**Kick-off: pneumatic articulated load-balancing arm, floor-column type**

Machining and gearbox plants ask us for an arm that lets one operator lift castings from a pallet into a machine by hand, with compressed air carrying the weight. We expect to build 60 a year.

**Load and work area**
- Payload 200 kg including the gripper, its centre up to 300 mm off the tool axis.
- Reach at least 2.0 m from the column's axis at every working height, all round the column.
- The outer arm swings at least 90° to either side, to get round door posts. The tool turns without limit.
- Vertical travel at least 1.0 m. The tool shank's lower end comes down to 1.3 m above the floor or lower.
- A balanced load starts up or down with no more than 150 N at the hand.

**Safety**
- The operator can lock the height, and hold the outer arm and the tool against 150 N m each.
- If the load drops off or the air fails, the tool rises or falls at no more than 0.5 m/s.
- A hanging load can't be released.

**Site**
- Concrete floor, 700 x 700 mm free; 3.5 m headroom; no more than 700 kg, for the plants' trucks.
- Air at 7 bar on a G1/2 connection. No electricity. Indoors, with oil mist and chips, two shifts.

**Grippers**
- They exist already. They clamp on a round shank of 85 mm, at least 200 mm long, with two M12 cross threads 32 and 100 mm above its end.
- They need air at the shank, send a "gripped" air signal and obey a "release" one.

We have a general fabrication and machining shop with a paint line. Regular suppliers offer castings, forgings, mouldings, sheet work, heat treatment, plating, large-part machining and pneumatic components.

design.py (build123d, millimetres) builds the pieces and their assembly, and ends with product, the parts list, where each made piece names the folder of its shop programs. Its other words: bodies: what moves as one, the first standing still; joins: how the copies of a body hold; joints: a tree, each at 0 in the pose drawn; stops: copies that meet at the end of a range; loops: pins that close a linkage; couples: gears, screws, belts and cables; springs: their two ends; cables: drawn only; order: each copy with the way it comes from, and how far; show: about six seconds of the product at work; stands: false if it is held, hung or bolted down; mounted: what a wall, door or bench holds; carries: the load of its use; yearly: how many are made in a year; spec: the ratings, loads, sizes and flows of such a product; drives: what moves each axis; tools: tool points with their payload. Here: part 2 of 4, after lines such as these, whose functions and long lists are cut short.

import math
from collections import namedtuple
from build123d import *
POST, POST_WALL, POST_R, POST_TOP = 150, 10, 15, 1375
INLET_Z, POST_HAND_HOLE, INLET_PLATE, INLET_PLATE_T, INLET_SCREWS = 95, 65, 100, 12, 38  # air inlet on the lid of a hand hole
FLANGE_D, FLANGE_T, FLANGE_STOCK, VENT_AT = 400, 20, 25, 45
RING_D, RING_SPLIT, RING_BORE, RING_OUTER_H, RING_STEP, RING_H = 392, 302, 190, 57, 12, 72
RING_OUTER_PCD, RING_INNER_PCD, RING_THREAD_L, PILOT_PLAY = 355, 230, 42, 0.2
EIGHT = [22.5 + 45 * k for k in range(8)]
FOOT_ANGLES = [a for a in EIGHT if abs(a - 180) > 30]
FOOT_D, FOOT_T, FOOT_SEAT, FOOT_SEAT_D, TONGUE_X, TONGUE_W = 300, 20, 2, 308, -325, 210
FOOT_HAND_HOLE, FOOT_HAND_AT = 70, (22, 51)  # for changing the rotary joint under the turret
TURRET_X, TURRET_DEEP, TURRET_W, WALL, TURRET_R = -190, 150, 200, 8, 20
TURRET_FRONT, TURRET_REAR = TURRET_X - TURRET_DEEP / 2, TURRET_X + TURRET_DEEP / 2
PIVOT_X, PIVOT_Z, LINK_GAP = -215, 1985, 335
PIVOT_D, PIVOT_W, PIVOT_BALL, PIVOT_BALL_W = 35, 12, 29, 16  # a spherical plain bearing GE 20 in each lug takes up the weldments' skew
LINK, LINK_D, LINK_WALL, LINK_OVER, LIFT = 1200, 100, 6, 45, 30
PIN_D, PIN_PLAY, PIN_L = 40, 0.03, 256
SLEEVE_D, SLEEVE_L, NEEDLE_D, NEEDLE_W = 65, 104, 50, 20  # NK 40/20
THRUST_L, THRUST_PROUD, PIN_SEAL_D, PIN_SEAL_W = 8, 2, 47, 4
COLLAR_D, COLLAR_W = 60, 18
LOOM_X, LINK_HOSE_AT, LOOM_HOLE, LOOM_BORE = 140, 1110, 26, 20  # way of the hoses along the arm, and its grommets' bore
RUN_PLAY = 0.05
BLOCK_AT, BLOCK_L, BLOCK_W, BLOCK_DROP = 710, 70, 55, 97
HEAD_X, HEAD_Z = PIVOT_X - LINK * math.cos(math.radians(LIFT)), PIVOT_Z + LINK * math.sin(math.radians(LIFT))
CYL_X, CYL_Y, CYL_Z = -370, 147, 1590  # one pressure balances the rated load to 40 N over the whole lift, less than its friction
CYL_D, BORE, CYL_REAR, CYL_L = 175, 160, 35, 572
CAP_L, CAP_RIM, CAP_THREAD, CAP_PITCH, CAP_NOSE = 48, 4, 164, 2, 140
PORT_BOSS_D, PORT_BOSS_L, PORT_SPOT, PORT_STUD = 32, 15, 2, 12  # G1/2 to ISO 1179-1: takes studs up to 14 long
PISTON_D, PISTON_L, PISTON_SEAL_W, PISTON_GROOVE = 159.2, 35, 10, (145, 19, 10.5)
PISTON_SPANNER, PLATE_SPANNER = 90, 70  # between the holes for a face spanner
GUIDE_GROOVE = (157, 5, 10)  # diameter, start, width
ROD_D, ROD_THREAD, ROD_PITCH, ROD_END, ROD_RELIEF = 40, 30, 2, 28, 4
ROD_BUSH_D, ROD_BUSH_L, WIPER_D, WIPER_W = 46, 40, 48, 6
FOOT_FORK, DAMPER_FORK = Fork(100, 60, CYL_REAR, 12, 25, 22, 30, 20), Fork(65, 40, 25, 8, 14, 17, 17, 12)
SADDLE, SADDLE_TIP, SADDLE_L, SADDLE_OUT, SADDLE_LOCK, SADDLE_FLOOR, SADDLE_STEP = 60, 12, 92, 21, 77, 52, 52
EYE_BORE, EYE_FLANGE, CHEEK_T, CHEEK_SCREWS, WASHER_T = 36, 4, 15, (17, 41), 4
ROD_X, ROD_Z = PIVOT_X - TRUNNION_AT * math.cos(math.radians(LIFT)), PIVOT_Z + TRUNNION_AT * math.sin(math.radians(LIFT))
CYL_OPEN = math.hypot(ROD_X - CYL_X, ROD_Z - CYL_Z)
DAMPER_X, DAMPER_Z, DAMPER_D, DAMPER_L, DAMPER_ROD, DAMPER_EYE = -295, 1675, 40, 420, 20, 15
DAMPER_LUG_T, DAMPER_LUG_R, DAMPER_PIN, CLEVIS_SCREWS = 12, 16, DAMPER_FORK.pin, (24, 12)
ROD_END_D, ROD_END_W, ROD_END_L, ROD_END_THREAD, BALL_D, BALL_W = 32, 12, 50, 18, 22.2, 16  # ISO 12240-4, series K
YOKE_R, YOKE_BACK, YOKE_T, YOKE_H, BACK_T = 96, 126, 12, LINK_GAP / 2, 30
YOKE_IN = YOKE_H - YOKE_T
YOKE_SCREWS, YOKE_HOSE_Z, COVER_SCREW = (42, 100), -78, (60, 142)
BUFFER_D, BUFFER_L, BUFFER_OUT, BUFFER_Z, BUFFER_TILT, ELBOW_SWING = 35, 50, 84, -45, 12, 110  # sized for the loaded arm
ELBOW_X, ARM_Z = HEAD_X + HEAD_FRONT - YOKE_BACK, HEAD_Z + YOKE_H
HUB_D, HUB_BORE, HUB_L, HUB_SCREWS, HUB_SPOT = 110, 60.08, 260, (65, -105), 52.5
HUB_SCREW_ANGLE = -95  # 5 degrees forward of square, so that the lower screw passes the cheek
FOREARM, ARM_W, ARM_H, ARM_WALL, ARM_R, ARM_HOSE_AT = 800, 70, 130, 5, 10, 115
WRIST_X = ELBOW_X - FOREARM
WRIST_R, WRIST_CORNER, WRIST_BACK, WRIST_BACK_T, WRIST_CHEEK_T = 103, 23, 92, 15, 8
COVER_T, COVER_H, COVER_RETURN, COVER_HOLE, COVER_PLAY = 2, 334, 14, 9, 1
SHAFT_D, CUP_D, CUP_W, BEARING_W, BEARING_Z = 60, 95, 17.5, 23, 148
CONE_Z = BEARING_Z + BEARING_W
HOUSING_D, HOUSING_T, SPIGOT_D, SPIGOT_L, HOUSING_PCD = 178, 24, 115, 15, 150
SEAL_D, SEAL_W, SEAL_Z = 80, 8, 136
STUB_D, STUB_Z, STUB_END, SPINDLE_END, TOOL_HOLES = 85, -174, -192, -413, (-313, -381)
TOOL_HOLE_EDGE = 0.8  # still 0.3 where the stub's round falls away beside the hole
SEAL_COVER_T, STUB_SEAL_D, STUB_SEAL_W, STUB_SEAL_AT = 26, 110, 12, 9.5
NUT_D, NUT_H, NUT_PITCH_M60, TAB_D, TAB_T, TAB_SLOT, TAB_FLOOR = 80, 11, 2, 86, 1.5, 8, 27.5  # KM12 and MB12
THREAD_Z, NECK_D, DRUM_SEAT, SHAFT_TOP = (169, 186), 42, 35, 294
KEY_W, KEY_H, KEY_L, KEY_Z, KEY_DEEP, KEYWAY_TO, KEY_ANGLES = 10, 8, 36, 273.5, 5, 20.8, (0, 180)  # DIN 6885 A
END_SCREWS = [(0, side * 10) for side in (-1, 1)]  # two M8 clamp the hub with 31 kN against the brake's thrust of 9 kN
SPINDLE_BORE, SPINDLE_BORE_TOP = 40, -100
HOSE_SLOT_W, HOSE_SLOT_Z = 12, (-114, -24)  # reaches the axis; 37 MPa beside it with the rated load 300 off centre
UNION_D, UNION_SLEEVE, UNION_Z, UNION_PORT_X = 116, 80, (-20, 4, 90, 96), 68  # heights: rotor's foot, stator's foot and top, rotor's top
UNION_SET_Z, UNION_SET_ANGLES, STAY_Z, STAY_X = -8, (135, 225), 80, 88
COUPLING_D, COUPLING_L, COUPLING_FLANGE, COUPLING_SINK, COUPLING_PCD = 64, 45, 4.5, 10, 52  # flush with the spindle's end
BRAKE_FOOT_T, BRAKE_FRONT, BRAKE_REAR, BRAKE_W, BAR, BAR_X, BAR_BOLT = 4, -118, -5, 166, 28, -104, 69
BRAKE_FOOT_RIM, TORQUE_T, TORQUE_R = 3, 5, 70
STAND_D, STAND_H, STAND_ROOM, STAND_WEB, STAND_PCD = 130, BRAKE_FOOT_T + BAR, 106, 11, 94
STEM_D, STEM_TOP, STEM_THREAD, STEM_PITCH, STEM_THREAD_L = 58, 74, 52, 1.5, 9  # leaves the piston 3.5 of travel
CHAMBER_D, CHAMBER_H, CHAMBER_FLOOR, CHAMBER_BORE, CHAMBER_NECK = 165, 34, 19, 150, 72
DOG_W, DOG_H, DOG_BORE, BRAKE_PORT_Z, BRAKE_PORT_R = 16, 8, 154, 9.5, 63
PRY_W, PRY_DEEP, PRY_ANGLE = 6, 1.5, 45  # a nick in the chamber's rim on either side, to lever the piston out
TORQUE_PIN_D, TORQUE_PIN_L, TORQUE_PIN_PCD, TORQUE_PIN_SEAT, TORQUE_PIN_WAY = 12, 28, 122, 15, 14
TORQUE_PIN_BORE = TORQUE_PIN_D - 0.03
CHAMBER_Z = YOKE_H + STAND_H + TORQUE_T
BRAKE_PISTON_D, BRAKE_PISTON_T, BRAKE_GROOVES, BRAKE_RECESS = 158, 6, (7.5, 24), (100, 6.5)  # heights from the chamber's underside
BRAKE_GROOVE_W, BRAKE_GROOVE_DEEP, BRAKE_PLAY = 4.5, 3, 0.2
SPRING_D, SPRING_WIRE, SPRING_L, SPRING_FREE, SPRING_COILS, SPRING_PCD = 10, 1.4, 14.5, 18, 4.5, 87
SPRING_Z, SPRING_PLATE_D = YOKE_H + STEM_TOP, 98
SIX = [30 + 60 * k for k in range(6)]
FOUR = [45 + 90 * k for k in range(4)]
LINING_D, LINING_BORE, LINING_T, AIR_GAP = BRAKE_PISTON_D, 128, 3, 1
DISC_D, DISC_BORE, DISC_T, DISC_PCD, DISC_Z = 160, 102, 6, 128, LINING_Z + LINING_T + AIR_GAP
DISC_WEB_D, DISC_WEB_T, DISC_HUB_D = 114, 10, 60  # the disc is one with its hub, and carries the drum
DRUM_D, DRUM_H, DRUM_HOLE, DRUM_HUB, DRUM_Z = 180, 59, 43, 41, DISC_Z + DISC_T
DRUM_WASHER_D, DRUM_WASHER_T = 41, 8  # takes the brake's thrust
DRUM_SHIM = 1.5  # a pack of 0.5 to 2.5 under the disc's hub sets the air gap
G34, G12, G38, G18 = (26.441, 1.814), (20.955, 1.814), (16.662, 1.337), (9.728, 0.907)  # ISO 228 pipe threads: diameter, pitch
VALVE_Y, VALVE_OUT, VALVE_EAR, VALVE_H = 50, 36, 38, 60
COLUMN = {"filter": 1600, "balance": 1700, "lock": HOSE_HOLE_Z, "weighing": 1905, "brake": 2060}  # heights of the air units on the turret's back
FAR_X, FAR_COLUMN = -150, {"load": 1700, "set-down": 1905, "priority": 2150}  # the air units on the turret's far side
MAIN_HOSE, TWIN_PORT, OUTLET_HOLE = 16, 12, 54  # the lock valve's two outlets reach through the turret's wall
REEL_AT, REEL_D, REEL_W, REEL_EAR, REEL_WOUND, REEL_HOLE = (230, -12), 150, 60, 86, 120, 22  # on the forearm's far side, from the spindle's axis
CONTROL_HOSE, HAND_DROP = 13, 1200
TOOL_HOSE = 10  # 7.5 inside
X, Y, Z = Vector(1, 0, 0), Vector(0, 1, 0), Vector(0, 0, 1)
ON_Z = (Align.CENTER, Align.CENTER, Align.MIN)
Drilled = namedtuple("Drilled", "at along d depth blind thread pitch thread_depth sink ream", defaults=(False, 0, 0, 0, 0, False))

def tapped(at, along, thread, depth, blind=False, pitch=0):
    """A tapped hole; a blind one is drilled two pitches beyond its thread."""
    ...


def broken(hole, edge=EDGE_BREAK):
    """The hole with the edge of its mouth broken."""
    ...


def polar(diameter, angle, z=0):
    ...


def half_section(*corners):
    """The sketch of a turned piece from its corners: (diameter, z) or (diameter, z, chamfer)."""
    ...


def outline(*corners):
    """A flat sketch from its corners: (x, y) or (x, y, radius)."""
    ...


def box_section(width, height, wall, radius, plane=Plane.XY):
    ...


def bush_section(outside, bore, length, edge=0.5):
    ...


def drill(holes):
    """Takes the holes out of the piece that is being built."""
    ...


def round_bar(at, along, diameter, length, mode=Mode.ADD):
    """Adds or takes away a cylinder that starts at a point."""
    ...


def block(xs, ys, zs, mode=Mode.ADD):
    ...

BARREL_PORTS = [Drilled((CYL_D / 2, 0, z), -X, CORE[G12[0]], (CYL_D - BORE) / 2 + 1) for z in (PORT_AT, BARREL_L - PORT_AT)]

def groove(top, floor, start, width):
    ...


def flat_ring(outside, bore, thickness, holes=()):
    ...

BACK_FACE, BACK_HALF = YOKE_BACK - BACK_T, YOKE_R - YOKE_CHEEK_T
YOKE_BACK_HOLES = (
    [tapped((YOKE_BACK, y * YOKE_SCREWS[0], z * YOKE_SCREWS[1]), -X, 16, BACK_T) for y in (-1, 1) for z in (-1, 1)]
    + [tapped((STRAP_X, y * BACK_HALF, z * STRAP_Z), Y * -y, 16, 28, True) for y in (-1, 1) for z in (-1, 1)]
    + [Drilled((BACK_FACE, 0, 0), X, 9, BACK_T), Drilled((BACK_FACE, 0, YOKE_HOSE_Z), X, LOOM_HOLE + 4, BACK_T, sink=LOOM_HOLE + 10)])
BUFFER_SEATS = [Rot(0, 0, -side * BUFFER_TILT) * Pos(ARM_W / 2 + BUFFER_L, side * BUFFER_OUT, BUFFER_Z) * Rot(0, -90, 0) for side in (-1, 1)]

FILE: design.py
BUFFER_HOLES = [tapped(seat.position, -Plane(seat).z_dir, 10, 14, True) for seat in BUFFER_SEATS]
BUFFER_SEAT_D, BUFFER_SEAT_DEEP = BUFFER_D + 1, 9


def make_yoke_back():
    with BuildPart() as back:
        block((BACK_FACE, YOKE_BACK), (-BACK_HALF, BACK_HALF), (-YOKE_IN, YOKE_IN))
        drill(YOKE_BACK_HOLES + BUFFER_HOLES)
        for hole in BUFFER_HOLES:
            round_bar(hole.at, -hole.along, BUFFER_SEAT_D, BUFFER_SEAT_DEEP, Mode.SUBTRACT)
    return back.part


WRIST_BACK_HOLES = [tapped((0, STAY_Z, WRIST_BACK_T), -Z, 8, WRIST_BACK_T)]  # for the screw that keeps the rotary joint's stator from turning


def make_wrist_back():
    with BuildPart() as back:
        with BuildSketch():
            Rectangle(2 * (WRIST_R - WRIST_CHEEK_T), 2 * YOKE_IN)
            SlotOverall(ARM_H - 40, ARM_W - 30, rotation=90, mode=Mode.SUBTRACT)
        extrude(amount=WRIST_BACK_T)
        drill(WRIST_BACK_HOLES)
    return back.part


def make_wrist_cover():
    with BuildPart() as cover:
        with BuildSketch():
            for grow, mode in ((COVER_T, Mode.ADD), (0, Mode.SUBTRACT)):
                radius, rear, corner = WRIST_R + grow, YOKE_BACK + COVER_PLAY + grow, WRIST_CORNER + grow
                Circle(radius, mode=mode)
                add(outline((0, -radius), (rear, -radius, corner), (rear, radius, corner), (0, radius)), mode=mode)
            with Locations((YOKE_BACK, 0)):
                Rectangle(4 * COVER_T, 2 * (WRIST_R - WRIST_CORNER - COVER_RETURN), mode=Mode.SUBTRACT)
        extrude(amount=COVER_H / 2, both=True)
        for z in (-1, 1):
            round_bar((COVER_SCREW[0], -2 * WRIST_R, z * COVER_SCREW[1]), Y, COVER_HOLE, 4 * WRIST_R, Mode.SUBTRACT)
    return cover.part


HUB_SCREW_WAY = Vector(polar(2, HUB_SCREW_ANGLE))
HUB_HOLES = [Drilled((HUB_SPOT, 0, z), -X, 20.5, HUB_SPOT - SHAFT_D / 2 + 3) for z in HUB_SCREWS]
HUB_SPOT_D = 32


def make_hub():
    with BuildPart() as hub:
        revolve(half_section((HUB_BORE, -HUB_L / 2, 1), (HUB_D, -HUB_L / 2, 1), (HUB_D, HUB_L / 2, 1), (HUB_BORE, HUB_L / 2, 1)), Axis.Z)
        drill(HUB_HOLES)
        for hole in HUB_HOLES:
            round_bar(hole.at, X, HUB_SPOT_D, HUB_D, Mode.SUBTRACT)
    return hub.part


ARM_END, ARM_ROOT = WRIST_BACK + WRIST_BACK_T - FOREARM, -43
ARM_HOLES = [Drilled((-ARM_HOSE_AT, 0, -ARM_H / 2), Z, LOOM_HOLE, ARM_WALL)]
REEL_ON_ARM = Vector(REEL_AT[0] - FOREARM, ARM_W / 2, REEL_AT[1])
REEL_HOLES = [Drilled(REEL_ON_ARM, -Y, REEL_HOLE, ARM_WALL)] + [tapped(REEL_ON_ARM + X * side * REEL_EAR, -Y, 5, ARM_WALL) for side in (-1, 1)]


def make_forearm_tube():
    with BuildPart() as tube:
        extrude(box_section(ARM_W, ARM_H, ARM_WALL, ARM_R, Plane.YZ.offset(ARM_END)), ARM_ROOT - ARM_END)
        Cylinder(HUB_D / 2, ARM_H, mode=Mode.SUBTRACT)
        drill(ARM_HOLES + REEL_HOLES)
    return tube.part


# ======== Bearings and shafts of the upright axes
HOUSING_Z = YOKE_IN - HOUSING_T
HOUSING_HOLES = [tapped(polar(HOUSING_PCD, a, HOUSING_T), -Z, 10, HOUSING_T) for a in EIGHT]
LOWER_HOUSING_HOLES = [Drilled(h.at, h.along, 11, HOUSING_T) for h in HOUSING_HOLES]


def flanged_housing(holes):
    top, spigot, cup, seal, seat = HOUSING_T + SPIGOT_L, SPIGOT_D - PILOT_PLAY / 2, BEARING_Z - HOUSING_Z, SEAL_Z - HOUSING_Z, CUP_D - 0.02
    with BuildPart() as housing:
        revolve(half_section((SHAFT_D + 4, 0), (HOUSING_D, 0, 1), (HOUSING_D, HOUSING_T, 0.5), (spigot, HOUSING_T), (spigot, top, 1), (seat, top, 1),
                             (seat, cup),
                             (SEAL_D, cup, 1), (SEAL_D, seal), (SHAFT_D + 4, seal)), Axis.Z)
        drill(holes)
    return housing.part


def make_bearing_housing():
    return flanged_housing(HOUSING_HOLES)


def make_lower_housing():  # its screws go down through it and the yoke's plate into the seal cover
    return flanged_housing(LOWER_HOUSING_HOLES)


PILOT_DEEP = 3.5
SEAL_COVER_HOLES = [tapped(polar(HOUSING_PCD, a), Z, 10, SEAL_COVER_T) for a in EIGHT]


def make_seal_cover():
    floor = STUB_SEAL_AT + STUB_SEAL_W
    with BuildPart() as cover:
        revolve(half_section((SPIGOT_D, 0, 0.5), (HOUSING_D, 0, 0.5), (HOUSING_D, SEAL_COVER_T, 2), (STUB_D + 3, SEAL_COVER_T), (STUB_D + 3, floor),
                             (STUB_SEAL_D, floor),
                             (STUB_SEAL_D, PILOT_DEEP, 1), (SPIGOT_D, PILOT_DEEP)), Axis.Z)
        drill(SEAL_COVER_HOLES)
    return cover.part


SHAFT_END_HOLES = [tapped((*p, SHAFT_TOP), -Z, 8, 20, True) for p in END_SCREWS]
ELBOW_SHAFT_HOLES = [tapped(polar(SHAFT_D, HUB_SCREW_ANGLE, z), -HUB_SCREW_WAY, 20, 38, True) for z in HUB_SCREWS]
COUPLING_Z = SPINDLE_END + COUPLING_SINK
COUPLING_HOLES = [tapped(polar(COUPLING_PCD, a, COUPLING_Z), Z, 5, 10, True) for a in (0, 180)]
SPINDLE_HOLES = [broken(tapped((0, side * STUB_D / 2, z), Y * -side, 12, (STUB_D - SPINDLE_BORE) / 2 + 1), TOOL_HOLE_EDGE)
                 for z in TOOL_HOLES for side in (-1, 1)]
SPINDLE_HOLES += COUPLING_HOLES
SHAFT_SEAT, SHAFT_SLIDE, SEAT_END, DRUM_FIT = SHAFT_D + 0.02, SHAFT_D - 0.03, 1 - BEARING_Z, DRUM_SEAT - 0.02
NECK_TOP = DRUM_Z - DRUM_SHIM


def upright_shaft(end, holes):
    with BuildPart() as shaft:
        revolve(half_section((0, end), (STUB_D, end, 1.5), (STUB_D, STUB_Z, 1.5), (SHAFT_D + 14, STUB_Z), (SHAFT_D + 14, -CONE_Z),
                             (SHAFT_SEAT, -CONE_Z), (SHAFT_SEAT, SEAT_END),
                             (SHAFT_SLIDE, SEAT_END + 1), (SHAFT_SLIDE, THREAD_Z[1], 1.5), (NECK_D, THREAD_Z[1]), (NECK_D, NECK_TOP, 0.5),
                             (DRUM_FIT, NECK_TOP), (DRUM_FIT, SHAFT_TOP, 1), (0, SHAFT_TOP)), Axis.Z)
        with BuildSketch(*[Plane.YZ.rotated((0, 0, a)).offset(DRUM_SEAT / 2 - KEY_DEEP) for a in KEY_ANGLES]):
            with Locations((0, KEY_Z)):
                SlotOverall(KEY_L, KEY_W, rotation=90)
        with BuildSketch(Plane.YZ.offset(TAB_FLOOR)):
            with Locations((0, THREAD_Z[1])):
                SlotCenterToCenter(2 * (THREAD_Z[1] - CONE_Z), TAB_SLOT, rotation=90)
        extrude(amount=KEY_H, mode=Mode.SUBTRACT)
        drill(SHAFT_END_HOLES + holes)
    return shaft.part


def make_elbow_shaft():
    return upright_shaft(STUB_END, ELBOW_SHAFT_HOLES)


def make_spindle():
    low, high = HOSE_SLOT_Z
    with BuildPart() as spindle:
        add(upright_shaft(SPINDLE_END, SPINDLE_HOLES))
        revolve(half_section((0, SPINDLE_END), (COUPLING_D + 1, SPINDLE_END), (COUPLING_D, SPINDLE_END + 0.5), (COUPLING_D, COUPLING_Z),
                             (SPINDLE_BORE, COUPLING_Z, 1), (SPINDLE_BORE, SPINDLE_BORE_TOP), (0, SPINDLE_BORE_TOP)), Axis.Z, mode=Mode.SUBTRACT)
        with BuildSketch(Plane.YZ):
            with Locations((0, (low + high) / 2)):
                SlotOverall(high - low, HOSE_SLOT_W, rotation=90)
        extrude(amount=SHAFT_D / 2, mode=Mode.SUBTRACT)
    return spindle.part


# ======== Brakes
def bracket_plan(rim=0):
    front, side = BRAKE_FRONT - rim, BRAKE_W / 2 + rim
    return outline((BRAKE_REAR, side, 4), (front, side, BAR / 2 - rim), (front, -side, BAR / 2 - rim), (BRAKE_REAR, -side, 4))


FOOT_SCREW_ANGLES = [a for a in EIGHT if 90 < a < 270]


def make_brake_foot():
    with BuildPart() as foot:
        with BuildSketch():
            add(bracket_plan(BRAKE_FOOT_RIM))
            Circle(STAND_D / 2 + 0.3, mode=Mode.SUBTRACT)
            with Locations(*[polar(HOUSING_PCD, a) for a in FOOT_SCREW_ANGLES]):
                Circle(10.5 / 2, mode=Mode.SUBTRACT)
            with Locations((BAR_X, -BAR_BOLT), (BAR_X, BAR_BOLT)):
                Circle(9 / 2, mode=Mode.SUBTRACT)
        extrude(amount=BRAKE_FOOT_T)
    return foot.part


BAR_HOLES = [Drilled((0, y, BAR), -Z, 9, BAR) for y in (-BAR_BOLT, BAR_BOLT)]


def make_brake_bar():
    with BuildPart() as bar:
        with BuildSketch():
            SlotCenterToCenter(2 * BAR_BOLT, BAR, rotation=90)
        extrude(amount=BAR)
        drill(BAR_HOLES)
    return bar.part


def make_torque_plate():
    with BuildPart() as plate:
        with BuildSketch():
            add(bracket_plan())
            Circle(TORQUE_R)
            Circle(STEM_D / 2 + 0.2, mode=Mode.SUBTRACT)
            with Locations(*[polar(STAND_PCD, a) for a in FOUR]):
                Circle(6.6 / 2, mode=Mode.SUBTRACT)
            with Locations((BAR_X, -BAR_BOLT), (BAR_X, BAR_BOLT)):
                Circle(9 / 2, mode=Mode.SUBTRACT)
        extrude(amount=TORQUE_T)
    return plate.part


STAND_HOLES = [Drilled(polar(STAND_PCD, a, STAND_H), -Z, 6.6, STAND_WEB) for a in FOUR]


def make_brake_stand():
    bore, top, ceiling = NECK_D + 1, STEM_TOP + STEM_THREAD_L, STAND_H - STAND_WEB
    with BuildPart() as stand:
        revolve(half_section((SPIGOT_D, 0, 0.5), (STAND_D, 0, 0.5), (STAND_D, STAND_H, 0.5), (STEM_D, STAND_H), (STEM_D, STEM_TOP),
                             *groove(STEM_THREAD, STEM_THREAD - 2.3, STEM_TOP, 3)[1:],
                             (STEM_THREAD, top, 1), (bore, top), (bore, ceiling, 1), (STAND_ROOM, ceiling), (STAND_ROOM, PILOT_DEEP),
                             (SPIGOT_D, PILOT_DEEP)), Axis.Z)
        drill(STAND_HOLES)
    return stand.part


CHAMBER_SPOT_D, CHAMBER_SPOT = 15, 0.5
CHAMBER_HOLES = [tapped(polar(STAND_PCD, a), Z, 6, 11, True) for a in FOUR] + [
    tapped((0, CHAMBER_D / 2, BRAKE_PORT_Z), -Y, G18[0], 10, True, G18[1]),
    Drilled((0, CHAMBER_D / 2, BRAKE_PORT_Z), -Y, 4, CHAMBER_D / 2 - BRAKE_PORT_R + 2, True),
    Drilled((0, BRAKE_PORT_R, CHAMBER_FLOOR), -Z, 4, CHAMBER_FLOOR - BRAKE_PORT_Z, True)]
TORQUE_PIN_SEATS = [Drilled(polar(TORQUE_PIN_PCD, a, CHAMBER_FLOOR), -Z, TORQUE_PIN_BORE, TORQUE_PIN_SEAT) for a in FOUR]


def make_brake_chamber():
    top = CHAMBER_H + DOG_H
    with BuildPart() as chamber:
        revolve(half_section((CHAMBER_NECK, 0), (CHAMBER_D, 0, 1), (CHAMBER_D, top), (DOG_BORE, top), (DOG_BORE, CHAMBER_H),
                             (CHAMBER_BORE + 2, CHAMBER_H), (CHAMBER_BORE, CHAMBER_H - 2),
                             (CHAMBER_BORE, CHAMBER_FLOOR), (CHAMBER_NECK + 2, CHAMBER_FLOOR), (CHAMBER_NECK, CHAMBER_FLOOR - 2)), Axis.Z)
        for side in (-1, 1):  # what stays of the rim are two dogs, which show how the piston goes on its pins and carry nothing
            block((side * DOG_W / 2, side * CHAMBER_D), (-CHAMBER_D, CHAMBER_D), (CHAMBER_H, top), Mode.SUBTRACT)
        with Locations(Pos(0, 0, CHAMBER_H - PRY_DEEP) * Rot(0, 0, PRY_ANGLE)):
            Box(CHAMBER_D + 2, PRY_W, PRY_DEEP, align=ON_Z, mode=Mode.SUBTRACT)
        drill(CHAMBER_HOLES + TORQUE_PIN_SEATS)
        round_bar((0, CHAMBER_D / 2, BRAKE_PORT_Z), -Y, CHAMBER_SPOT_D, CHAMBER_SPOT, Mode.SUBTRACT)
    return chamber.part


BRAKE_PISTON_TOP = CHAMBER_H + BRAKE_PISTON_T
RECESS_Z, POCKET_Z = BRAKE_PISTON_TOP - BRAKE_RECESS[1], SPRING_Z - SPRING_L - CHAMBER_Z
NOTCH_W, NOTCH_R = DOG_W + 3, CHAMBER_BORE / 2 + 0.2  # clears the dog by 1 or more, at its corners too
PISTON_STEP = CHAMBER_FLOOR + 1
TORQUE_PIN_WAYS = [Drilled(polar(TORQUE_PIN_PCD, a, PISTON_STEP), Z, TORQUE_PIN_D + BRAKE_PLAY, TORQUE_PIN_WAY) for a in FOUR]


def dog_notches():
    with BuildSketch() as notches:
        with Locations((0, NOTCH_R + NOTCH_W / 2), (0, -NOTCH_R - NOTCH_W / 2)):
            RectangleRounded(NOTCH_W, NOTCH_W, 2.5)
    return notches.sketch


def make_brake_piston():
    neck, main = CHAMBER_NECK - BRAKE_PLAY, CHAMBER_BORE - BRAKE_PLAY
    with BuildPart() as piston:
        revolve(half_section((STEM_D + 2, 2), (neck, 2, 1), *groove(neck, CHAMBER_NECK - 2 * BRAKE_GROOVE_DEEP, BRAKE_GROOVES[0], BRAKE_GROOVE_W),
                             (neck, PISTON_STEP), (main, PISTON_STEP, 1),
                             *groove(main, CHAMBER_BORE - 2 * BRAKE_GROOVE_DEEP, BRAKE_GROOVES[1], BRAKE_GROOVE_W), (main, CHAMBER_H),
                             (BRAKE_PISTON_D, CHAMBER_H),
                             (BRAKE_PISTON_D, BRAKE_PISTON_TOP, 0.5), (BRAKE_RECESS[0], BRAKE_PISTON_TOP), (BRAKE_RECESS[0], RECESS_Z),
                             (STEM_D + 2, RECESS_Z, 1)), Axis.Z)
        extrude(Pos(0, 0, CHAMBER_H) * dog_notches(), BRAKE_PISTON_T, mode=Mode.SUBTRACT)
        for a in EIGHT:
            round_bar(polar(SPRING_PCD, a, POCKET_Z), Z, SPRING_D + 1, SPRING_L, Mode.SUBTRACT)
        drill(TORQUE_PIN_WAYS)
    return piston.part


SPRING_PLATE_HOLES = [Drilled(polar(PLATE_SPANNER, a, STEM_THREAD_L), -Z, 6, STEM_THREAD_L) for a in (0, 180)]  # for a face spanner


def make_spring_plate():
    with BuildPart() as plate:
        revolve(half_section((STEM_THREAD, 0), (SPRING_PLATE_D, 0, 0.5), (SPRING_PLATE_D, STEM_THREAD_L, 0.5), (STEM_THREAD, STEM_THREAD_L)), Axis.Z)
        drill(SPRING_PLATE_HOLES)
    return plate.part


def make_return_spring():
    return flat_ring(SPRING_D, SPRING_D - 2 * SPRING_WIRE, SPRING_L)


def make_lining():
    with BuildPart() as lining:
        with BuildSketch():
            Circle(LINING_D / 2)
            Circle(LINING_BORE / 2, mode=Mode.SUBTRACT)
            add(dog_notches(), mode=Mode.SUBTRACT)
        extrude(amount=LINING_T)
    return lining.part


DISC_SINK = 0.4
DISC_HOLES = [Drilled(polar(DISC_PCD, a), Z, 6.6, DISC_T, sink=13.44 + 2 * DISC_SINK) for a in SIX]


def make_brake_disc():
    pilot, web, top = DISC_WEB_D - PILOT_PLAY / 2, DISC_T + DISC_WEB_T, DISC_T + DRUM_HUB
    with BuildPart() as disc:
        revolve(half_section((DISC_BORE, 0, 0.5), (DISC_D, 0, 0.5), (DISC_D, DISC_T, 0.5), (pilot, DISC_T), (pilot, web, 1), (DISC_HUB_D, web),
                             (DISC_HUB_D, top, 1), (DRUM_SEAT, top), (DRUM_SEAT, DISC_T, 0.5), (DISC_BORE, DISC_T)), Axis.Z)
        block((-KEYWAY_TO, KEYWAY_TO), (-KEY_W / 2, KEY_W / 2), (DISC_T, top), Mode.SUBTRACT)
        drill(DISC_HOLES)
    return disc.part


DRUM_HOLES = [tapped(polar(DISC_PCD, a), Z, 6, 14, True) for a in SIX]


def make_brake_drum():  # covers the disc's hub and takes up its heat
    room, web, hub = DISC_HUB_D + 1, DISC_WEB_T + 0.5, DRUM_HUB + 1
    with BuildPart() as drum:
        revolve(half_section((DISC_WEB_D, 0, 1), (DRUM_D, 0, 1), (DRUM_D, DRUM_H, 1), (DRUM_HOLE, DRUM_H, 0.5), (DRUM_HOLE, hub), (room, hub),
                             (room, web, 1), (DISC_WEB_D, web)), Axis.Z)
        drill(DRUM_HOLES)
    return drum.part


def make_drum_washer():
    with BuildPart() as washer:
        with BuildSketch():
            Circle(DRUM_WASHER_D / 2)
            with Locations(*END_SCREWS):
                Circle(9 / 2, mode=Mode.SUBTRACT)
        extrude(amount=DRUM_WASHER_T)
    return washer.part


# ======== Bought parts
def screw(kind, d, length):
    """ISO 4762 cap, ISO 7380 button, ISO 10642 countersunk or ISO 4026 set screw."""
    key = {5: 4, 6: 5, 8: 6, 10: 8, 12: 10, 16: 14, 20: 17}[d] if kind == "cap" else d / 2 if kind == "set" else {6: 4, 8: 5, 10: 6}[d]
    head = {"cap": {5: 8.5, 6: 10, 8: 13, 10: 16, 12: 18, 16: 24, 20: 30}[d], "button": 1.75 * d, "sunk": 2.24 * d, "set": d}[kind]
    top = {"cap": d, "button": 0.55 * d}.get(kind, 0)
    rim = {"cap": [(d, 0), (head, 0), (head, top, 0.1 * d)],
           "button": [(d, 0), (head, 0), (head, 0.08 * d), (0.9 * head, 0.22 * d), (0.7 * head, 0.4 * d), (0.42 * head, top)],
           "sunk": [(d, (d - head) / 2), (head, 0)], "set": [(d, 0)]}[kind]
    with BuildPart() as part:
        revolve(half_section((0, -length), (d, -length, 0.6), *rim, (0, top)), Axis.Z)
        with BuildSketch(Plane.XY.offset(top)):
            RegularPolygon(key / 2, 6, major_radius=False)
        extrude(amount=-d * (0.55 if kind == "cap" else 0.4), mode=Mode.SUBTRACT)
    return part.part


def hexagon(across, start, length):
    with BuildSketch(Plane.XY.offset(start)) as flats:
        RegularPolygon(across / 2, 6, major_radius=False)
    extrude(flats.sketch, length)


def make_bar_nut():
    with BuildPart() as nut:
        hexagon(13, 0, 6.8)
        Cylinder(6, 9.5, align=ON_Z)
        Cylinder(4, 9.5, align=ON_Z, mode=Mode.SUBTRACT)
    return nut.part


def o_ring(bore, cord):
    with BuildPart() as ring:
        Torus((bore + cord) / 2, cord / 2)
    return ring.part


RACE_Z, RACE = (RING_STEP + RING_OUTER_H) / 2, 10


def make_ring_outer():
    with BuildPart() as ring:
        revolve(half_section((RING_SPLIT, 0, 1), (RING_D, 0, 1), (RING_D, RING_OUTER_H, 1), (RING_SPLIT, RING_OUTER_H, 1),
                             (RING_SPLIT, RACE_Z + RACE),
                             (RING_SPLIT + 2 * RACE, RACE_Z), (RING_SPLIT, RACE_Z - RACE)), Axis.Z)
        drill([tapped(polar(RING_OUTER_PCD, a), Z, 20, RING_THREAD_L, True) for a in EIGHT])
    return ring.part


def make_ring_inner():
    rim = RING_SPLIT - 0.1
    with BuildPart() as ring:
        revolve(half_section((RING_BORE, RING_STEP, 1), (rim, RING_STEP, 1), (rim, RACE_Z - RACE), (rim + 2 * RACE, RACE_Z), (rim, RACE_Z + RACE),
                             (rim, RING_H, 2), (RING_BORE, RING_H, 0.5)), Axis.Z)
        drill([tapped(polar(RING_INNER_PCD, a, RING_H), -Z, 20, RING_H - RING_STEP) for a in FOOT_ANGLES])
    return ring.part


def make_needle_bearing():
    with BuildPart() as bearing:
        revolve(bush_section(NEEDLE_D, PIN_D + 0.02, NEEDLE_W), Axis.Z)
    return bearing.part


def make_pin_seal():  # its lip points outward, so that old grease can leave, and is drawn free
    with BuildPart() as seal:
        revolve(half_section((PIN_D + 1.5, 0), (PIN_SEAL_D, 0), (PIN_SEAL_D, PIN_SEAL_W, 0.3), (PIN_SEAL_D - 2.5, PIN_SEAL_W), (PIN_SEAL_D - 2.5, 1.2),
                             (PIN_D + 3, 1.2), (PIN_D + 1.2, PIN_SEAL_W - 0.5), (PIN_D - 1, PIN_SEAL_W - 0.8)), Axis.Z)
    return seal.part


def grease_nipple(thread, stem, across):  # DIN 71412 A
    with BuildPart() as nipple:
        round_bar((0, 0, 0), -Z, thread, stem)
        hexagon(across, 0, 3)
        revolve(half_section((0, 3), (4.5, 3), (4.5, 5.5), (6.5, 7), (6.5, 8), (4, 10), (0, 10)), Axis.Z)
    return nipple.part


def make_foot_bearing():
    with BuildPart() as ring:
        Cylinder(PIVOT_D / 2, PIVOT_W)
        Sphere(PIVOT_BALL / 2 + 0.03, mode=Mode.SUBTRACT)
    return ring.part


def bored_ball(diameter, width, bore):
    with BuildPart() as ball:
        Sphere(diameter / 2)
        Cylinder(diameter, width, mode=Mode.INTERSECT)
        Cylinder(bore / 2, width, mode=Mode.SUBTRACT)
    return ball.part

def make_clamp_collar():
    clamp = -(COLLAR_D + PIN_D) / 4
    with BuildPart() as collar:
        revolve(bush_section(COLLAR_D, PIN_D - PIN_PLAY, COLLAR_W), Axis.Z)
        block((-COLLAR_D, 0), (-1, 1), (0, COLLAR_W), Mode.SUBTRACT)
        round_bar((clamp, 8, COLLAR_W / 2), Y, 10.5, COLLAR_D, Mode.SUBTRACT)
        round_bar((clamp, -2, COLLAR_W / 2), Y, 6, 10)
        round_bar((clamp, 8, COLLAR_W / 2), Y, 9.5, 6)
    return collar.part


def make_bearing_cup():
    with BuildPart() as cup:
        revolve(half_section((81, 0), (CUP_D, 0, 1), (CUP_D, CUP_W), (89, CUP_W)), Axis.Z)
    return cup.part


def make_bearing_cone():  # one solid with its rollers and cage
    with BuildPart() as cone:
        revolve(half_section((SHAFT_D, 0, 0.5), (70, 0), (70, 1.5), (81.6, 1.5), (88.9, CUP_W), (88.9, 20), (76, 20), (76, BEARING_W),
                             (SHAFT_D, BEARING_W, 1)), Axis.Z)
    return cone.part


def lip_seal(shaft, outside, width):
    with BuildPart() as seal:
        revolve(half_section((shaft + 3, 0), (outside, 0, 0.5), (outside, width), (outside - 3, width), (outside - 3, 2), (shaft + 5, 2),
                             (shaft + 3, width - 1),
                             (shaft, width - 1), (shaft, width - 2.5)), Axis.Z)
    return seal.part


def make_shaft_seal():
    return lip_seal(SHAFT_D, SEAL_D, SEAL_W)


def make_stub_seal():
    return lip_seal(STUB_D + 0.03, STUB_SEAL_D, STUB_SEAL_W)


def grommet(hole, wall, hose):
    with BuildPart() as ring:
        revolve(half_section((hose, -2), (hole + 3, -2, 0.5), (hole + 3, 0), (hole, 0), (hole, wall), (hole + 2, wall), (hole - 1, wall + 2),
                             (hose, wall + 2)), Axis.Z)
    return ring.part


def make_blind_plug():
    hole = FOOT_HAND_HOLE
    with BuildPart() as plug:
        revolve(half_section((0, -2), (hole + 6, -2, 0.5), (hole + 6, 0), (hole, 0), (hole, FOOT_T), (hole + 4, FOOT_T), (hole - 1, FOOT_T + 4),
                             (hole - 10, FOOT_T + 4), (hole - 10, 1), (0, 1)), Axis.Z)
    return plug.part


def make_piston_seal():  # its lips point to the rear chamber, and are drawn free
    floor, lip = PISTON_GROOVE[0], 0.8
    with BuildPart() as seal:
        revolve(half_section((floor - lip, 0), (floor + 3, 0), (floor + 6, 6), (BORE - 6, 6), (BORE - 3, 0), (BORE + lip, 0), (BORE - 1, 6),
                             (BORE - 1, PISTON_SEAL_W), (floor, PISTON_SEAL_W), (floor, 6)), Axis.Z)
    return seal.part


def make_rod_wiper():
    with BuildPart() as wiper:
        revolve(half_section((ROD_D + 2, 0), (WIPER_D, 0), (WIPER_D, WIPER_W - 1), (ROD_D + 3, WIPER_W - 1), (ROD_D + 1, WIPER_W), (ROD_D, WIPER_W),
                             (ROD_D, WIPER_W - 2)), Axis.Z)
    return wiper.part


def make_guide_ring():  # its scarf joint is left out
    return flat_ring(BORE - 0.1, GUIDE_GROOVE[0], GUIDE_GROOVE[2] - 0.3)


def make_locknut():
    with BuildPart() as nut:
        revolve(half_section((SHAFT_D, 0), (NUT_D, 0, 2), (NUT_D, NUT_H, 0.5), (SHAFT_D, NUT_H)), Axis.Z)
        with PolarLocations(NUT_D / 2, 4):
            Box(6, 7, NUT_H, align=ON_Z, mode=Mode.SUBTRACT)
    return nut.part


def make_tab_washer():  # of its outer tabs only the bent one is drawn
    with BuildPart() as washer:
        with BuildSketch():
            Circle(TAB_D / 2)
            Circle(SHAFT_D / 2 + 0.1, mode=Mode.SUBTRACT)
        extrude(amount=TAB_T)
        block((TAB_FLOOR + 0.1, SHAFT_D / 2 + 1), (0.1 - TAB_SLOT / 2, TAB_SLOT / 2 - 0.1), (0, TAB_T))
        block((2.9 - NUT_D / 2, 1.4 - NUT_D / 2), (-3.4, 3.4), (0, TAB_T + 6))
    return washer.part


def make_key():
    with BuildPart() as key:
        with BuildSketch():
            SlotOverall(KEY_L, KEY_W)
        extrude(amount=KEY_H)
    return key.part


def make_torque_pin():
    with BuildPart() as pin:
        revolve(half_section((0, 0), (TORQUE_PIN_D, 0, 1.2), (TORQUE_PIN_D, TORQUE_PIN_L, 1.2), (0, TORQUE_PIN_L)), Axis.Z)
    return pin.part


def make_buffer():  # ends the elbow's swing
    with BuildPart() as buffer:
        revolve(half_section((0, -12), (10, -12, 0.6), (10, 0), (BUFFER_D, 0), (BUFFER_D, BUFFER_L, 2), (0, BUFFER_L)), Axis.Z)
    return buffer.part


DAMPER_GRIP, CLIP_GROOVE, CLIP_T, CLIP_PLAY = DAMPER_FORK.width, 9, 1.1, 0.5  # the turret's two lugs are as wide as the clevis
BALL_DROP = BLOCK_DROP + DAMPER_FORK.rise
BALL_X, BALL_Z = (PIVOT_X - BLOCK_AT * math.cos(math.radians(LIFT)) - BALL_DROP * math.sin(math.radians(LIFT)),
                  PIVOT_Z + BLOCK_AT * math.sin(math.radians(LIFT)) - BALL_DROP * math.cos(math.radians(LIFT)))
DAMPER_OPEN = math.hypot(BALL_X - DAMPER_X, BALL_Z - DAMPER_Z)
DAMPER_PISTON_AT = DAMPER_L - 45


def make_damper_pin():
    shank, clip = DAMPER_PIN - RUN_PLAY, DAMPER_GRIP + CLIP_PLAY
    with BuildPart() as pin:
        revolve(half_section((0, -4), (20, -4, 1), (20, 0), (shank, 0), *groove(shank, CLIP_GROOVE, clip, CLIP_T + 0.05), (shank, clip + 5, 1),
                             (0, clip + 5)), Axis.Z)
    return pin.part


def make_pin_clip():
    with BuildPart() as clip:
        with BuildSketch():
            Circle(18.5 / 2)
            Circle(CLIP_GROOVE / 2, mode=Mode.SUBTRACT)
            Rectangle(20, 0.85 * CLIP_GROOVE, align=(Align.MIN, Align.CENTER), mode=Mode.SUBTRACT)
        extrude(amount=CLIP_T)
    return clip.part


def make_damper_body():
    with BuildPart() as body:
        revolve(half_section((0, 8), (DAMPER_EYE - 1, 8), (DAMPER_EYE - 1, 30), (DAMPER_D, 30, 3), (DAMPER_D, DAMPER_L, 2),
                             (DAMPER_ROD + 0.1, DAMPER_L), (DAMPER_ROD + 0.1, DAMPER_L - 20),
                             (DAMPER_D - 6, DAMPER_L - 20), (DAMPER_D - 6, 38), (0, 38)), Axis.Z)
        round_bar((0, -DAMPER_EYE / 2, 0), Y, 30, DAMPER_EYE)
        round_bar((0, -DAMPER_EYE / 2, 0), Y, DAMPER_PIN + 0.04, DAMPER_EYE, Mode.SUBTRACT)
    return body.part


DAMPER_SHOULDER = DAMPER_OPEN - ROD_END_L - DAMPER_PISTON_AT


def make_damper_rod():
    tip = DAMPER_SHOULDER + ROD_END_THREAD
    with BuildPart() as rod:
        revolve(half_section((0, 0), (DAMPER_D - 6.1, 0), (DAMPER_D - 6.1, 18), (DAMPER_ROD, 18), (DAMPER_ROD, DAMPER_SHOULDER),
                             (12, DAMPER_SHOULDER), (12, tip, 0.6), (0, tip)), Axis.Z)
    return rod.part


ROD_END_FLOOR = ROD_END_THREAD + 4 - ROD_END_L


def make_rod_end():
    with BuildPart() as end:
        round_bar((0, -ROD_END_W / 2, 0), Y, ROD_END_D, ROD_END_W)
        revolve(half_section((0, -14), (11, -14), (17.5, -26), (17.5, -ROD_END_L), (12, -ROD_END_L), (12, ROD_END_FLOOR), (0, ROD_END_FLOOR)), Axis.Z)
        Sphere(BALL_D / 2 + 0.03, mode=Mode.SUBTRACT)
    return end.part


def elbow_fitting(thread, stem, across, height, body, socket, hose):
    """A push-in elbow: its thread points to -z and its socket to +x."""
    with BuildPart() as elbow:
        round_bar((0, 0, 0), -Z, thread, stem)
        hexagon(across, 0, 6)
        round_bar((0, 0, 0), Z, body, height + body / 2 + 1)
        round_bar((0, 0, height), X, body - 2, socket)
        round_bar((0, 0, -stem), Z, hose - 2, stem + height + hose / 2, Mode.SUBTRACT)
        round_bar((0, 0, height), X, hose, socket, Mode.SUBTRACT)
    return elbow.part


PORT_HIGH, PORT_SOCKET, BRAKE_HIGH, BRAKE_SOCKET = 19, 28, 13, 18


def make_port_elbow():
    return elbow_fitting(G12[0], PORT_STUD, 22, PORT_HIGH, 24, PORT_SOCKET, MAIN_HOSE)


def make_brake_elbow():
    return elbow_fitting(G18[0], 6, 12, BRAKE_HIGH, 11, BRAKE_SOCKET, 4)


def make_breather():
    with BuildPart() as breather:
        round_bar((0, 0, 0), -Z, G12[0], PORT_STUD)
        hexagon(22, 0, 5)
        round_bar((0, 0, 0), Z, 19, PORT_HIGH)
        round_bar((-20, 0, PORT_HIGH), X, 26, 42)
        round_bar((0, 0, -PORT_STUD), Z, 14, PORT_HIGH + PORT_STUD, Mode.SUBTRACT)
        round_bar((-8, 0, PORT_HIGH), X, 18, 30, Mode.SUBTRACT)
    return breather.part


SWIVEL_PORT_Z, SWIVEL_SOCKET, SWIVEL_THREAD = 22, 32, 14
FEED_SOCKET_D, FEED_SOCKET_L = 18, 32  # the push-in sockets at both ends of the post's hose pass through the tapped holes


def make_swivel_stem():
    with BuildPart() as stem:
        revolve(half_section((12, -FEED_SOCKET_L), (FEED_SOCKET_D, -FEED_SOCKET_L), (FEED_SOCKET_D, -SWIVEL_THREAD), (G34[0], -SWIVEL_THREAD, 1),
                             (G34[0], 0), (20, 0), (20, 36), (27, 36), (27, 40, 1), (0, 40), (0, 28), (12, 28)), Axis.Z)
        with BuildSketch():
            RegularPolygon(32 / 2, 6, major_radius=False)
            Circle(6, mode=Mode.SUBTRACT)
        extrude(amount=8)
        round_bar((-20, 0, SWIVEL_PORT_Z), X, 9, 40, Mode.SUBTRACT)
    return stem.part


def make_swivel_ring():
    with BuildPart() as ring:
        round_bar((0, 0, 8.05), Z, 34, 27.9)
        round_bar((0, 0, SWIVEL_PORT_Z), X, 20, SWIVEL_SOCKET)
        round_bar((0, 0, 0), Z, 20.06, 40, Mode.SUBTRACT)
        round_bar((0, 0, SWIVEL_PORT_Z - 5), Z, 26, 10, Mode.SUBTRACT)
        round_bar((0, 0, SWIVEL_PORT_Z), X, 12, SWIVEL_SOCKET, Mode.SUBTRACT)
    return ring.part


PLUG_D, PLUG_SEAT, INLET_PLUG, INLET_L = 18, 20, 30, 62


def make_inlet_handle():
    with BuildPart() as handle:
        round_bar((0, -9.95, 0), Y, PLUG_D, 19.9)
        round_bar((0, 0, 0), Y, 10, PLUG_SEAT + 14)
        block((-4, 4), (PLUG_SEAT + 0.5, PLUG_SEAT + 14), (-6, 26))
        block((-4, 4), (PLUG_SEAT + 6, PLUG_SEAT + 14), (-26, 0))
        round_bar((0, 0, -PLUG_D), Z, 11, 2 * PLUG_D, Mode.SUBTRACT)
    return handle.part


def make_inlet_valve():
    with BuildPart() as valve:
        round_bar((0, 0, 0), -Z, G12[0], INLET_PLATE_T)
        round_bar((0, 0, 0), -Z, FEED_SOCKET_D, FEED_SOCKET_L)
        hexagon(27, 0, INLET_L)
        round_bar((0, -14, INLET_PLUG), Y, 32, PLUG_SEAT + 14)
        round_bar((0, 0, INLET_L), -Z, 12, INLET_L + FEED_SOCKET_L, Mode.SUBTRACT)
        round_bar((0, 0, INLET_L), -Z, G12[0], 14, Mode.SUBTRACT)
        round_bar((0, -10, INLET_PLUG), Y, PLUG_D + 0.06, 20, Mode.SUBTRACT)
        round_bar((0, 0, INLET_PLUG), Y, 10.06, PLUG_SEAT, Mode.SUBTRACT)
        for x, z in ((-6, 12), (12, -6)):  # the pins that stop the handle
            round_bar((x, PLUG_SEAT - 2, INLET_PLUG + z), Y, 4, 7)
    return valve.part


# A push-in socket: its mouth, the way that it faces and the hose that it takes.
Port = namedtuple("Port", "at way hose")
VALVE_HALF, VALVE_FRONT, BONNET, LANE_Y, LANES = 20, 18, 44, -30, (-22, -6, 10)
# The hoses that run along the arm, and each one's place in the bundle: nine of 4 mm round the tool's.
PILOT_LINES, BRAKE_LINES = ("float", "down", "gripped", "up", "release"), ("supply", "spindle", "elbow", "run")
LOOM = {"tool": Vector(), **{name: Vector(polar(TOOL_HOSE + 4.4, 40 * (k - 2))) for k, name in enumerate(PILOT_LINES + BRAKE_LINES)}}
TOOL_LINES = {"tool": (TOOL_HOSE, 0), "release": (4, 1), "gripped": (4, -1)}  # size, and the side on which each lies
SENSING_LINES, PENDANT_LINES = ("air", "set down", "sense", "empty"), ("supply", "run", "float", "down", "up")


def end_port(hose, way, x=0, y=0):
    """A socket on top of a unit (way 1) or underneath (-1)."""
    return Port(Vector(x, y, way * VALVE_H / 2), Z * way, hose)


def lane_port(hose, way, lane):
    """An elbow on the side toward the rib, where the thin hoses run up and down the column."""
    return Port(Vector(LANES[lane], LANE_Y, way * 22), Z * way, hose)


SOCKETS = {
    "filter": {"in": end_port(12, -1), "out": end_port(12, 1), "lift": Port(Vector(-10, 30, 0), Y, 10), "tool": Port(Vector(8, 30, 0), Y, TOOL_HOSE),
               "control": lane_port(6, 1, 0)},
    "balance": {"in": end_port(12, -1), "out": end_port(22, 1), "pilot": lane_port(4, 1, 1)},
    "lock": {"in": end_port(22, -1), "weigh": end_port(10, 1), "pilot": lane_port(4, 1, 2),
             **{name: Port(Vector(-VALVE_OUT - WALL - 2, side * TWIN_PORT, 0), -X, MAIN_HOSE) for name, side in (("near", -1), ("far", 1))}},
    "load": {"in": end_port(10, -1), "out": end_port(10, 1)},
    "weighing": {"in": end_port(10, -1, y=50), "weigh": end_port(10, -1), "tank": lane_port(4, -1, 1), "run": lane_port(4, 1, 2),
                 "open": lane_port(4, -1, 2), **{name: end_port(4, 1, 10 - 12 * (k % 2), 7 * (k - 2)) for k, name in enumerate(PILOT_LINES)},
                 **{name: end_port(4, 1, 10 - 12 * k, 60) for k, name in enumerate(SENSING_LINES)}},
    "set-down": {name: end_port(4, 1, 10 - 12 * k, -10) for k, name in enumerate(SENSING_LINES)},
    "priority": {name: Port(Vector(0, -30, z), -Y, TOOL_HOSE) for name, z in (("in", -12), ("out", 12))},
    "brake": {"in": lane_port(6, -1, 0), "run out": lane_port(4, -1, 2),
              **{name: end_port(4, 1, 2.3 * LOOM[name].X, 2.3 * LOOM[name].Y) for name in BRAKE_LINES}},
    "reel": {name: Port(Vector(polar(12, 72 * k)).rotate(Axis.X, 90) - Y * (ARM_WALL + 4), -Y, 4) for k, name in enumerate(PENDANT_LINES)},
    "stator": {name: Port(Vector(UNION_PORT_X, 12 * side, 30 if side else 17), X, d) for name, (d, side) in TOOL_LINES.items()},
    "rotor": {name: Port(Vector(36 if side else 48, 2.6 * side, UNION_Z[0]), -Z, d) for name, (d, side) in TOOL_LINES.items()},
    "coupling": {name: Port(Vector(-9 if side else 8, 6 * side, COUPLING_L), Z, d) for name, (d, side) in TOOL_LINES.items()},
}


def push_in_bores(unit):
    for port in SOCKETS[unit].values():
        round_bar(port.at, -port.way, port.hose, 12, Mode.SUBTRACT)


def valve_block(unit, far=VALVE_HALF):
    """The housing that the turret's air units share, with its sockets; two ears lie on the wall at -x."""
    block((-VALVE_OUT, 4 - VALVE_OUT), (-8, 8), (-VALVE_EAR - 6, VALVE_EAR + 6))
    block((-VALVE_OUT, VALVE_FRONT), (-VALVE_HALF, far), (-VALVE_H / 2 + 8, VALVE_H / 2 - 8))
    for port in SOCKETS[unit].values():
        round_bar(port.at, -port.way, port.hose + 6, 20)
        if port.at.Y == LANE_Y:
            round_bar(port.at - port.way * 15, Y, 8, 12)
    push_in_bores(unit)
    for z in (-VALVE_EAR, VALVE_EAR):
        round_bar((-VALVE_OUT, 0, z), X, 5.5, 4, Mode.SUBTRACT)


def knob_seat(at, along, travel=0):
    """The bore and groove that keep the stem of a knob or button."""
    round_bar(at, -along, 10.06, 20, Mode.SUBTRACT)
    round_bar(Vector(at) - along * (20 + travel), along, 16.06, 5 + travel, Mode.SUBTRACT)


KNOB_STEM = [(0, -19.95), (16, -19.95), (16, -15.05), (10, -15.05)]


def make_knob(diameter, length):
    with BuildPart() as knob:
        revolve(half_section(*KNOB_STEM, (10, 1), (diameter, 1), (diameter, length, 3), (0, length)), Axis.Z)
        with Locations((0, 0, 1)), PolarLocations(diameter / 2 + 2, 8):
            Cylinder(4, length, align=ON_Z, mode=Mode.SUBTRACT)
    return knob.part


def make_air_filter():
    with BuildPart() as unit:
        valve_block("filter")
        round_bar((VALVE_FRONT, 0, 0), X, 34, 50)  # cartridge
    return unit.part


def make_balance_regulator():
    with BuildPart() as unit:
        valve_block("balance")
        round_bar((VALVE_FRONT, 0, 0), X, 38, 30)  # dome of the pilot's diaphragm
    return unit.part


def valve_with_knob(name, far=VALVE_HALF, beside=(38, 22)):
    """A unit with a knob on its bonnet; beside: diameter and length of the gauge or tank on its far side."""
    with BuildPart() as unit:
        valve_block(name, far)
        round_bar((VALVE_FRONT, 0, 0), X, 34, BONNET - VALVE_FRONT)
        round_bar((-10, far, 0), Y, *beside)
        knob_seat((BONNET, 0, 0), X)
    return unit.part


def make_brake_valve():
    with BuildPart() as unit:
        valve_block("brake")
        round_bar((-4, VALVE_HALF, 0), Y, 60, 150)  # reservoir
    return unit.part


def plain_valve(name):
    with BuildPart() as unit:
        valve_block(name)
        round_bar((VALVE_FRONT, 0, 0), X, 30, 16)  # cap of the spring that sets its pressure
    return unit.part


UNION_SET_HOLES = [tapped(polar(UNION_D, a, UNION_SET_Z), -Vector(polar(2, a)), 6, (UNION_D - SHAFT_D) / 2 + 1) for a in UNION_SET_ANGLES]


def make_union_rotor():
    bore, (foot, flange, collar, top) = SHAFT_SLIDE + RUN_PLAY, UNION_Z
    with BuildPart() as rotor:
        revolve(half_section((bore, foot, 1), (UNION_D, foot, 1), (UNION_D, flange), (UNION_SLEEVE, flange), (UNION_SLEEVE, collar),
                             (UNION_SLEEVE + 12, collar), (UNION_SLEEVE + 12, top, 1), (bore, top, 1)), Axis.Z)
        push_in_bores("rotor")
        drill(UNION_SET_HOLES)
    return rotor.part


def make_union_stator():  # its fork lies loosely about the stay screw
    foot, top = UNION_Z[1] + RUN_PLAY, UNION_Z[2] - RUN_PLAY
    with BuildPart() as stator:
        round_bar((0, 0, foot), Z, UNION_D, top - foot)
        block((0, STAY_X), (-10, 10), (STAY_Z - 8, STAY_Z + 8))
        block((UNION_D / 2 + 4, STAY_X), (-4.1, 4.1), (STAY_Z - 8, STAY_Z + 8), Mode.SUBTRACT)
        for port in SOCKETS["stator"].values():
            round_bar(port.at, -port.way, port.hose + 6, 20)
        push_in_bores("stator")
        round_bar((0, 0, foot), Z, UNION_SLEEVE + 0.06, top - foot, Mode.SUBTRACT)
    return stator.part


def make_tool_coupling():
    body, flange, under = SPINDLE_BORE - PILOT_PLAY, COUPLING_D - 1, COUPLING_SINK - COUPLING_FLANGE
    with BuildPart() as coupling:
        revolve(half_section((0, 0), (body, 0, 1), (body, under), (flange, under), (flange, COUPLING_SINK), (body, COUPLING_SINK),
                             (body, COUPLING_L, 1), (0, COUPLING_L)), Axis.Z)
        for port in SOCKETS["coupling"].values():
            round_bar((port.at.X, port.at.Y, 0), Z, port.hose + 2, 22, Mode.SUBTRACT)
        push_in_bores("coupling")
        for hole in COUPLING_HOLES:
            round_bar((*hole.at[:2], under), Z, 5.5, COUPLING_FLANGE, Mode.SUBTRACT)
    return coupling.part


REEL_FOOT, REEL_WALL, REEL_AXLE = 4, 3, 20
REEL_MOUTH = Vector(-REEL_WOUND / 2, (REEL_FOOT + REEL_W) / 2, -REEL_D / 2)


def make_hose_reel():  # its axis is y; the axle, with the rotary joint in it, reaches through the forearm's wall
    with BuildPart() as reel:
        block((-REEL_EAR - 7, REEL_EAR + 7), (0, REEL_FOOT), (-12, 12))
        round_bar((0, REEL_FOOT, 0), Y, REEL_D, REEL_W - REEL_FOOT)
        round_bar(REEL_MOUTH, Z, 24, REEL_D / 3)
        round_bar((0, REEL_FOOT + REEL_WALL, 0), Y, REEL_D - 2 * REEL_WALL, REEL_W - REEL_FOOT - 2 * REEL_WALL, Mode.SUBTRACT)
        round_bar(REEL_MOUTH, Z, CONTROL_HOSE + 2, REEL_D / 2, Mode.SUBTRACT)
        round_bar((0, REEL_W, 0), -Y, REEL_AXLE, REEL_W + ARM_WALL + 4)
        push_in_bores("reel")
        for x in (-REEL_EAR, REEL_EAR):
            round_bar((x, 0, 0), Y, 5.5, REEL_FOOT, Mode.SUBTRACT)
    return reel.part


def make_reel_drum():
    half, rim, core = (REEL_W - REEL_FOOT) / 2 - REEL_WALL - 0.05, REEL_D - 10, REEL_WOUND - CONTROL_HOSE
    with BuildPart() as drum:
        revolve(half_section((REEL_AXLE + 0.06, -half), (rim, -half), *groove(rim, core, 2 - half, 2 * half - 4), (rim, half),
                             (REEL_AXLE + 0.06, half)), Axis.Z)
    return drum.part


HAND_W, HAND_DEEP, HAND_H, HAND_GLAND = 50, 40, 110, 15
HAND_KNOB_Z, BUTTON_D, BUTTON_H, BUTTON_TRAVEL = -104, 22, 8, 3
HAND_BUTTONS = {"up": (1, -35), "down": (1, -67), "float": (-1, -86)}  # side and height from the gland's mouth; the fingers hold FLOAT on the back


def make_hand_valve():  # each button is sunk in a collar, so that no knock presses it
    with BuildPart() as unit:
        with BuildSketch(Plane.XY.offset(-HAND_GLAND)):
            RectangleRounded(HAND_W, HAND_DEEP, 8)
        extrude(amount=-HAND_H)
        round_bar((0, 0, 0), -Z, CONTROL_HOSE + 7, HAND_GLAND)
        round_bar((0, 0, 0), -Z, CONTROL_HOSE, HAND_GLAND, Mode.SUBTRACT)
        for side, z in HAND_BUTTONS.values():
            round_bar((0, side * HAND_DEEP / 2, z), Y * side, BUTTON_D + 6, BUTTON_H + 1)
            round_bar((0, side * HAND_DEEP / 2, z), Y * side, BUTTON_D + 1, BUTTON_H + 1, Mode.SUBTRACT)
            knob_seat((0, side * HAND_DEEP / 2, z), Y * side, BUTTON_TRAVEL)
        knob_seat((0, HAND_DEEP / 2, HAND_KNOB_Z), Y)
    return unit.part


def make_valve_button():
    under = BUTTON_TRAVEL + 0.5
    with BuildPart() as button:
        revolve(half_section(*KNOB_STEM, (10, under), (BUTTON_D, under), (BUTTON_D, BUTTON_H, 1), (0, BUTTON_H)), Axis.Z)
    return button.part


# ======== Places
UP, DOWN = Location(), Rot(180, 0, 0)
TO_X, FROM_X, TO_Y = Rot(0, 90, 0), Rot(0, -90, 0), {-1: Rot(90, 0, 0), 1: Rot(-90, 0, 0)}
SIDES = (-1, 1)
UPRIGHT = TO_Y[-1]  # stands a flat piece in the x-z plane, its thickness toward -y
LOWER, UPPER = [Pos(PIVOT_X, 0, z) * Rot(0, LIFT, 0) for z in (PIVOT_Z, PIVOT_Z + LINK_GAP)]
PINS = [Pos(x, 0, z + gap) for x, z in ((PIVOT_X, PIVOT_Z), (HEAD_X, HEAD_Z)) for gap in (0, LINK_GAP)]
CAP_AT, HEAD, ELBOW, WRIST = PINS[1], PINS[2], Pos(ELBOW_X, 0, ARM_Z), Pos(WRIST_X, 0, ARM_Z)
AXES = (ELBOW, WRIST)
CYL_LEAN = math.degrees(math.atan2(ROD_X - CYL_X, ROD_Z - CYL_Z))
CYLS = [Pos(CYL_X, side * CYL_Y, CYL_Z) * Rot(0, CYL_LEAN, 0) for side in SIDES]
CAPS = [c * end for c in CYLS for end in (Pos(0, 0, CYL_REAR), Pos(0, 0, CYL_REAR + CYL_L) * DOWN)]
ROD_ENDS = [c * Pos(0, 0, CYL_OPEN) * Rot(0, 0, 90 + 90 * side) for c, side in zip(CYLS, SIDES)]
EYES = [e * Pos(0, EYE_FLANGE - SADDLE_OUT, 0) * TO_Y[1] * Rot(0, 0, 90) for e in ROD_ENDS]
PORTS = [[c * Pos(CYL_D / 2 - PORT_SPOT + PORT_BOSS_L, 0, CYL_REAR + CAP_RIM + p.at[2]) * TO_X for c in CYLS] for p in BARREL_PORTS]
PORT_ELBOWS = [p * Rot(0, 0, -90 * side) for p, side in zip(PORTS[0], SIDES)]
DAMPER = Pos(DAMPER_X, 0, DAMPER_Z) * Rot(0, math.degrees(math.atan2(BALL_X - DAMPER_X, BALL_Z - DAMPER_Z)), 0)
BALL = LOWER * Pos(-BLOCK_AT, 0, -BALL_DROP)
DAMPER_PINS = [Pos(x, DAMPER_GRIP / 2, z) * UPRIGHT for x, z in ((DAMPER_X, DAMPER_Z), (BALL_X, BALL_Z))]
INLET, SWIVEL = Pos(POST / 2 + INLET_PLATE_T, 0, INLET_Z) * TO_X, Pos(0, 0, POST_TOP + FLANGE_STOCK)
UNITS = {**{name: Pos(TURRET_REAR + VALVE_OUT, VALVE_Y, z) for name, z in COLUMN.items()},
         **{name: Pos(FAR_X, TURRET_W / 2 + VALVE_OUT, z) * Rot(0, 0, 90) for name, z in FAR_COLUMN.items()},
         "reel": ELBOW * Pos(REEL_ON_ARM), "stator": WRIST, "rotor": WRIST, "coupling": WRIST * Pos(0, 0, SPINDLE_END)}
KNOBS = {name: UNITS[name] * Pos(BONNET, 0, 0) * TO_X for name in ("weighing", "load", "lock")}
REEL_DRUM = UNITS["reel"] * Pos(0, REEL_MOUTH.Y, 0) * UPRIGHT
HAND = UNITS["reel"] * Pos(REEL_MOUTH - Z * 5)
BUTTONS = {name: HAND * Pos(0, side * HAND_DEEP / 2, z) * TO_Y[side] for name, (side, z) in HAND_BUTTONS.items()}
HAND_KNOB = HAND * Pos(0, HAND_DEEP / 2, HAND_KNOB_Z) * TO_Y[1]
